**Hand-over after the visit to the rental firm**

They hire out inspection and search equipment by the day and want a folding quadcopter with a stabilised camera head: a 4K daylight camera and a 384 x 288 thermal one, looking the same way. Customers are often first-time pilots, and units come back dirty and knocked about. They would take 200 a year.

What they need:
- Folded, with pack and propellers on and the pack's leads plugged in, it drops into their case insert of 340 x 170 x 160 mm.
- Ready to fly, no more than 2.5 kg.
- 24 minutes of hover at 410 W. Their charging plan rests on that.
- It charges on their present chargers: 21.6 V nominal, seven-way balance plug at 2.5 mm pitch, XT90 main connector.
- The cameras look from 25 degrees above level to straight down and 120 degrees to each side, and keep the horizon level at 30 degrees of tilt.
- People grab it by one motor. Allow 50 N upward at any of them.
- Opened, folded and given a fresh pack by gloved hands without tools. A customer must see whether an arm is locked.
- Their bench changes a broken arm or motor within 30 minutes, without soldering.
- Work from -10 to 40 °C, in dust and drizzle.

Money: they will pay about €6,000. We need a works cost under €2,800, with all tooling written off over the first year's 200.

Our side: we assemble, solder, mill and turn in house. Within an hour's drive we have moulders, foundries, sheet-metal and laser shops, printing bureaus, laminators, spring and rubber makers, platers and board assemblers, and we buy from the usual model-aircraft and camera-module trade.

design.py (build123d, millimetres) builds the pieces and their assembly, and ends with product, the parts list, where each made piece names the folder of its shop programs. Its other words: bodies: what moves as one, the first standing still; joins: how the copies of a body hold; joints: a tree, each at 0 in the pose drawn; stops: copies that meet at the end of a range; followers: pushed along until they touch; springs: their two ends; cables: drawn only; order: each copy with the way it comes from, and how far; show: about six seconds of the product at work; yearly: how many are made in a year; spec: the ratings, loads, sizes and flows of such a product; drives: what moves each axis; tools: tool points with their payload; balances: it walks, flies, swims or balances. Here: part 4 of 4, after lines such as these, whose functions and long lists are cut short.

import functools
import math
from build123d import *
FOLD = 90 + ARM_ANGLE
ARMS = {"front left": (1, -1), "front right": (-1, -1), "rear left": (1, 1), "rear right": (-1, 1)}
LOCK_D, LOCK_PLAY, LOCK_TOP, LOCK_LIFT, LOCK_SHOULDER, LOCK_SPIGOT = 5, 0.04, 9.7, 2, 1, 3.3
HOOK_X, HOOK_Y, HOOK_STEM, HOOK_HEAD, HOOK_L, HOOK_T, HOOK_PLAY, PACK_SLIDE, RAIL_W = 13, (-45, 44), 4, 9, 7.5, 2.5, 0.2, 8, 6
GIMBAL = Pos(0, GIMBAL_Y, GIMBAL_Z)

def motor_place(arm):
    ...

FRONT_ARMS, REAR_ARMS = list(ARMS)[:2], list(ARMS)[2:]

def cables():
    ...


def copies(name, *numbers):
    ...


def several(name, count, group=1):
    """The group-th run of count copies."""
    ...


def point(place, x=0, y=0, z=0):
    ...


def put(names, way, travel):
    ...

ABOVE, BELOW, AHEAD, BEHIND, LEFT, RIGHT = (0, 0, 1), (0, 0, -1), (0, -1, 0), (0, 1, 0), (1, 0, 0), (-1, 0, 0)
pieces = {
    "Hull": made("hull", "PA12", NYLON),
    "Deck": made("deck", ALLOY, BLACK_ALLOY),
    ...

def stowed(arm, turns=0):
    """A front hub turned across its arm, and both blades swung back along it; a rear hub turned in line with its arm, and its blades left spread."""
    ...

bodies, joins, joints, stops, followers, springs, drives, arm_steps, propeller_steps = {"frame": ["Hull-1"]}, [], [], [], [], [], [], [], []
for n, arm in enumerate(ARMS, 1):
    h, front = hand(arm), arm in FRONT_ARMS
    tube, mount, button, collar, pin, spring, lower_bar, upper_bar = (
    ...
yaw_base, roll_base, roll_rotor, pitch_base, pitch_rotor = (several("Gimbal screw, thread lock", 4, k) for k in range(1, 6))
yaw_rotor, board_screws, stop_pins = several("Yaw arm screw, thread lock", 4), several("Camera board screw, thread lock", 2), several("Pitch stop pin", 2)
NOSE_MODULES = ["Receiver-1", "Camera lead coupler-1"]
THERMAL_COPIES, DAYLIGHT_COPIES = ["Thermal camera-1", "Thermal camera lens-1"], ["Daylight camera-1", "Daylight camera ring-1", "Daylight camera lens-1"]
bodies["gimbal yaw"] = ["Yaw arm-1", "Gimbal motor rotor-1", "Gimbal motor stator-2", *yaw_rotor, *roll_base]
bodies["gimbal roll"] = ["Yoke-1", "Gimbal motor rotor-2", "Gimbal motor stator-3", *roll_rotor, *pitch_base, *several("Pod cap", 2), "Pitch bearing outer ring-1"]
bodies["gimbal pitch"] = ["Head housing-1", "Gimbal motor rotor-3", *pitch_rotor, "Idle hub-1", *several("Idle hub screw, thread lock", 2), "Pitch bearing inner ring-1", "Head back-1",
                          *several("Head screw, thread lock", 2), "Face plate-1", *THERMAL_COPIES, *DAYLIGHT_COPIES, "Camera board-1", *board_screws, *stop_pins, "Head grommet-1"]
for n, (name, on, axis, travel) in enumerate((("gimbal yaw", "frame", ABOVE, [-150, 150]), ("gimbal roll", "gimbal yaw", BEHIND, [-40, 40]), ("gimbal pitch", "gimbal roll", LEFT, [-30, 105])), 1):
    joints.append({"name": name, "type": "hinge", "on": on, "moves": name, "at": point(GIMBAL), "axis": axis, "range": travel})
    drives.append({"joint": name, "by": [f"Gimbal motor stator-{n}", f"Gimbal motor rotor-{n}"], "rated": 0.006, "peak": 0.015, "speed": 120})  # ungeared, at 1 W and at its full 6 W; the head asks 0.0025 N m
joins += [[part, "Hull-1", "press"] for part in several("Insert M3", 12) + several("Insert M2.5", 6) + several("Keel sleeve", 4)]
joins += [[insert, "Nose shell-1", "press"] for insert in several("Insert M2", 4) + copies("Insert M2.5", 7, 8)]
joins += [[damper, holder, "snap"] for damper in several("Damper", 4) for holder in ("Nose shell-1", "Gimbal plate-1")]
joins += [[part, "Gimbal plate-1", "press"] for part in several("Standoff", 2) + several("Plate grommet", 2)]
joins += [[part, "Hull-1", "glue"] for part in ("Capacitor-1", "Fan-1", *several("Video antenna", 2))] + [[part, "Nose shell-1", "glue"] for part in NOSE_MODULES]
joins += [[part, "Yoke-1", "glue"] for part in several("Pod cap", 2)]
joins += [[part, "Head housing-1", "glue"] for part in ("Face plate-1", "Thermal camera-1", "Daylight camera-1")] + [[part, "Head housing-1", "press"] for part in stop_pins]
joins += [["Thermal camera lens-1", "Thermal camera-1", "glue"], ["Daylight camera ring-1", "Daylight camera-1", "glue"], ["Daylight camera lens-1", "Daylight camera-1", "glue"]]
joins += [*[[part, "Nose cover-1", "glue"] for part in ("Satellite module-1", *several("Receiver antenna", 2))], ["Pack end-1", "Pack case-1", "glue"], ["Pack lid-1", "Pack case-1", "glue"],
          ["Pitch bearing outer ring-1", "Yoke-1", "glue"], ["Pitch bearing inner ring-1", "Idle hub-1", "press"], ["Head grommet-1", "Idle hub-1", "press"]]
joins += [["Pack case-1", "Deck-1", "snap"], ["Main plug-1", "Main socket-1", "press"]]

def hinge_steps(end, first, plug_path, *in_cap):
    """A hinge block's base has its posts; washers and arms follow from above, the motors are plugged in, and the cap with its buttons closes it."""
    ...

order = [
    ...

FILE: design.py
    {"group": "Front base", "steps": [{"put": ["Front hinge base-1"]}, put(copies("Pivot post", 1, 2), BELOW, 26)]},
    {"group": "Rear base", "steps": [{"put": ["Rear hinge base-1"]}, put(copies("Pivot post", 3, 4), BELOW, 26)]},
    {"group": "cameras", "steps": [{"put": ["Camera board-1"]}, put(THERMAL_COPIES, AHEAD, 5), put(DAYLIGHT_COPIES, AHEAD, 5)]},
    {"group": "head", "steps": [
        {"put": ["Head housing-1"]}, put(copies("Gimbal motor stator", 3) + copies("Gimbal motor rotor", 3), LEFT, 8), put(pitch_rotor, RIGHT, 36), put("@cameras", BEHIND, 32), put(board_screws, BEHIND, 10),
        put("Head back-1", BEHIND, 10), put(several("Head screw, thread lock", 2), BEHIND, 10), put("Face plate-1", AHEAD, 4)]},
    {"group": "yoke", "steps": [
        {"put": ["Yoke-1"]}, put(["Gimbal motor stator-2", "Gimbal motor rotor-2"], BEHIND, 5), put(roll_rotor, AHEAD, 10), {"put": ["@head"], "path": [[-3.4, 0, 0], [0, -35, 0]]}, put(pitch_base, LEFT, 10),
        put(stop_pins, RIGHT, 18), put("Idle hub-1", RIGHT, 18), put(several("Idle hub screw, thread lock", 2), RIGHT, 18), put("Head grommet-1", RIGHT, 18),
        put(["Pitch bearing inner ring-1", "Pitch bearing outer ring-1"], RIGHT, 10), put("Pod cap-1", LEFT, 4), put("Pod cap-2", RIGHT, 4)]},
    {"group": "gimbal plate", "steps": [
        {"put": ["Gimbal plate-1"]}, put(several("Standoff", 2), BELOW, 10), put(["Gimbal motor stator-1", "Gimbal motor rotor-1"], BELOW, 5), put(yaw_base, ABOVE, 8),
        put(several("Plate grommet", 2), ABOVE, 8)]},
    {"group": "nose", "steps": [
        {"put": ["Nose shell-1"]}, put(several("Insert M2", 4) + copies("Insert M2.5", 7, 8), ABOVE, 12), put(several("Damper", 4), ABOVE, 30), put("@gimbal plate", ABOVE, 28), put("Gimbal board-1", ABOVE, 10),
        put(several("Board screw, thread lock", 2), ABOVE, 12), put("Yaw arm-1", BELOW, 8), put(yaw_rotor, BELOW, 12), put("@yoke", AHEAD, 10), put(roll_base, BEHIND, 12),
        {"put": NOSE_MODULES, "path": [[0, 0, 5], [0, 3, 0], [0, 0, 22]]}]},
    {"group": "cover", "steps": [{"put": ["Nose cover-1"]}, put(["Satellite module-1", *several("Receiver antenna", 2)], BELOW, 10)]},
    {"group": "pack", "steps": [{"put": ["Pack case-1"]}, put(["Pack end-1", "Pack cells-1", "Balance plug-1"], BEHIND, 155), put("Pack lid-1", BEHIND, 8)]},
    {"put": ["Hull-1"]}, put(several("Insert M3", 12) + several("Insert M2.5", 6), ABOVE, 35), put(several("Keel sleeve", 4), BELOW, 10), put("Fan-1", ABOVE, 65),
    {"put": several("Video antenna", 2), "path": [[0, 6, 0], [0, 0, 50]]},
    put("@Rear base", ABOVE, 35), put(several("Keel screw, thread lock", 4), BELOW, 14),
    put(["Speed controller-1", "Video radio-1"], ABOVE, 32), put("Capacitor-1", ABOVE, 30),
    *[{"put": several("Motor socket", 3, n), "path": [[way, 0, 0], [0, 0, 30]]} for n, way in ((3, -6), (4, 6))],
    *[put([f"Bobbin stud, thread lock-{n}", f"Bobbin rubber-{n}", f"Bobbin nut-{n}"], ABOVE, 32) for n in range(1, 5)], put(several("Stack pillar, thread lock", 4), ABOVE, 32),
    put(["Flight controller board-1", "Power board-1"], ABOVE, 20), put(several("Stack screw, thread lock", 8), ABOVE, 22),
    {"group": "rack", "steps": [{"put": ["Socket rack-1"]}, put(copies("Motor socket", 1, 4), AHEAD, 8), put(copies("Motor socket", 2, 3, 5, 6), BEHIND, 8)]}, put("@rack", ABOVE, 20),
    put("@Front base", ABOVE, 10), put(several("Tower screw, thread lock", 4), ABOVE, 28),
    *hinge_steps("Rear", 3, [[0, 8, 0], [0, 0, 30]], put("Main socket-1", BELOW, 12), put(several("Socket screw, thread lock", 2), BEHIND, 10)), *hinge_steps("Front", 1, [[0, 0, 28]]),
    put("Deck-1", ABOVE, 8), put(several("Deck screw, thread lock", 8), ABOVE, 10),
    put("@nose", AHEAD, 20), put(several("Nose screw, thread lock", 2), ABOVE, 14), put("@cover", ABOVE, 10), put(several("Cover screw, thread lock", 4), ABOVE, 14),
    {"put": ["@pack"], "path": [[0, PACK_SLIDE, 0], [0, 0, 75]]}, put("Main plug-1", BEHIND, 12),
    *propeller_steps]


def each(arms, joint, value):
    return {f"{arm} {joint}": value for arm in arms}


def looking(turns, yaw, roll, pitch):
    return {"move": {**each(ARMS, "rotor", 360 * turns), "gimbal yaw": yaw, "gimbal roll": roll, "gimbal pitch": pitch}, "seconds": 1.1, "steady": True}


show = [
    looking(2, 60, 0, 90), looking(4, -45, 20, 10), looking(6, 0, 0, 0),
    {"move": {**{joint: value for arm in ARMS for joint, value in stowed(arm, 6).items()}, **each(ARMS, "button", LOCK_LIFT)}, "seconds": 0.6},
    {"move": each(REAR_ARMS, "fold", FOLD), "seconds": 0.8},
    {"move": each(FRONT_ARMS, "fold", FOLD), "seconds": 0.9}]

product = {
    "name": "Folding quadcopter with dual-lens gimbal camera",
    "yearly": 200,
    "pieces": pieces, "bodies": bodies, "joins": joins, "joints": joints, "stops": stops, "followers": followers, "springs": springs, "drives": drives,
    "tools": [{"on": "Head housing-1", "at": point(GIMBAL), "payload_kg": 0}],
    "balances": True,
    # Rails    21.6 V, 90 A: the pack, by 12 AWG leads through the XT90 plug to the speed controller and its capacitor; at most 1.85 A on to the power board, by three contacts a pole.
    #          12 V, 2 A: one converter of the power board, behind a 2.5 A fuse of its own (1.5 A from 18.4 V), to the video radio, the fan and the gimbal board.
    #          5 V, 1 A: the other, behind a 1 A fuse of its own (0.33 A), to the flight controller.
    #          3.3 V, 0.3 A: a linear regulator on the flight controller, and a step-down converter on the gimbal board.
    # Rotors   A channel of the speed controller each (60 A, set to limit at 48), by three 60 A bullets and 18 AWG leads through hinge and tube; sensorless, no brake. DShot from the flight controller.
    #          The bullets are plugged colour to colour, and each rotor's sense is tried before the propellers go on.
    #          The pack gives 19 A in hover at 6,700 rpm, and 66 A with all four at their rated torque and 10,200 rpm. In a hard turn two rotors reach peak torque and 13,000 rpm
    #          while two slow down: 72 A. The flight controller reads the current and holds it to 85 A in all: 11,100 rpm, 2.7 times the weight.
    # Gimbal   A three-phase driver each on the gimbal board (2.5 A); a seven-core lead to each motor takes the phases and the Hall encoder.
    # Sensors  Gyroscope and barometer sit on the flight controller; satellite module and receiver plug into it. The head's IMU goes by its lead to the
    #          gimbal board, and both cameras by a coaxial lead, which also feeds them, to the coupler in the nose, and by a second to the video radio and its recorder.
    # Service  USB-C on the flight controller, which passes on to the gimbal board, and on the radio. The motors sound the arming and warning tones.
    # Stop     The transmitter's switch disarms the speed controller, which also stops when its signal ends. Pulling the XT90 plug cuts all rails.
    # Plugs    Within a lead's reach, like plugs have like pins. In the hull, JST SH: fan 2 ways, serial 3 (video and gimbal alike), 12 V 4 (video and gimbal alike), 5 V 5, satellite module 6,
    #          pack 7, speed controller 8. On the gimbal board: serial 3, 12 V 4, IMU 5, motors 7 (all alike). The receiver's lead has a latching JST GH of 4 ways at each end.
    # Leads between boards are wired pin to pin. A lead of several cores is drawn as one cable, and the 0.25 thick braid round the leads at each hinge, and their PTFE tape in the gimbal, are left out
    "cables": cables(),
    "order": order,
    "show": show,
    "spec": {"grams": 2100, "volts": 21.6, "watts": 410, "run_hours": 0.4,
             "loads": [{"on": "Motor mount-1", "newtons": 50, "way": ABOVE, "at": point(motor_place("front left"))}]},
}
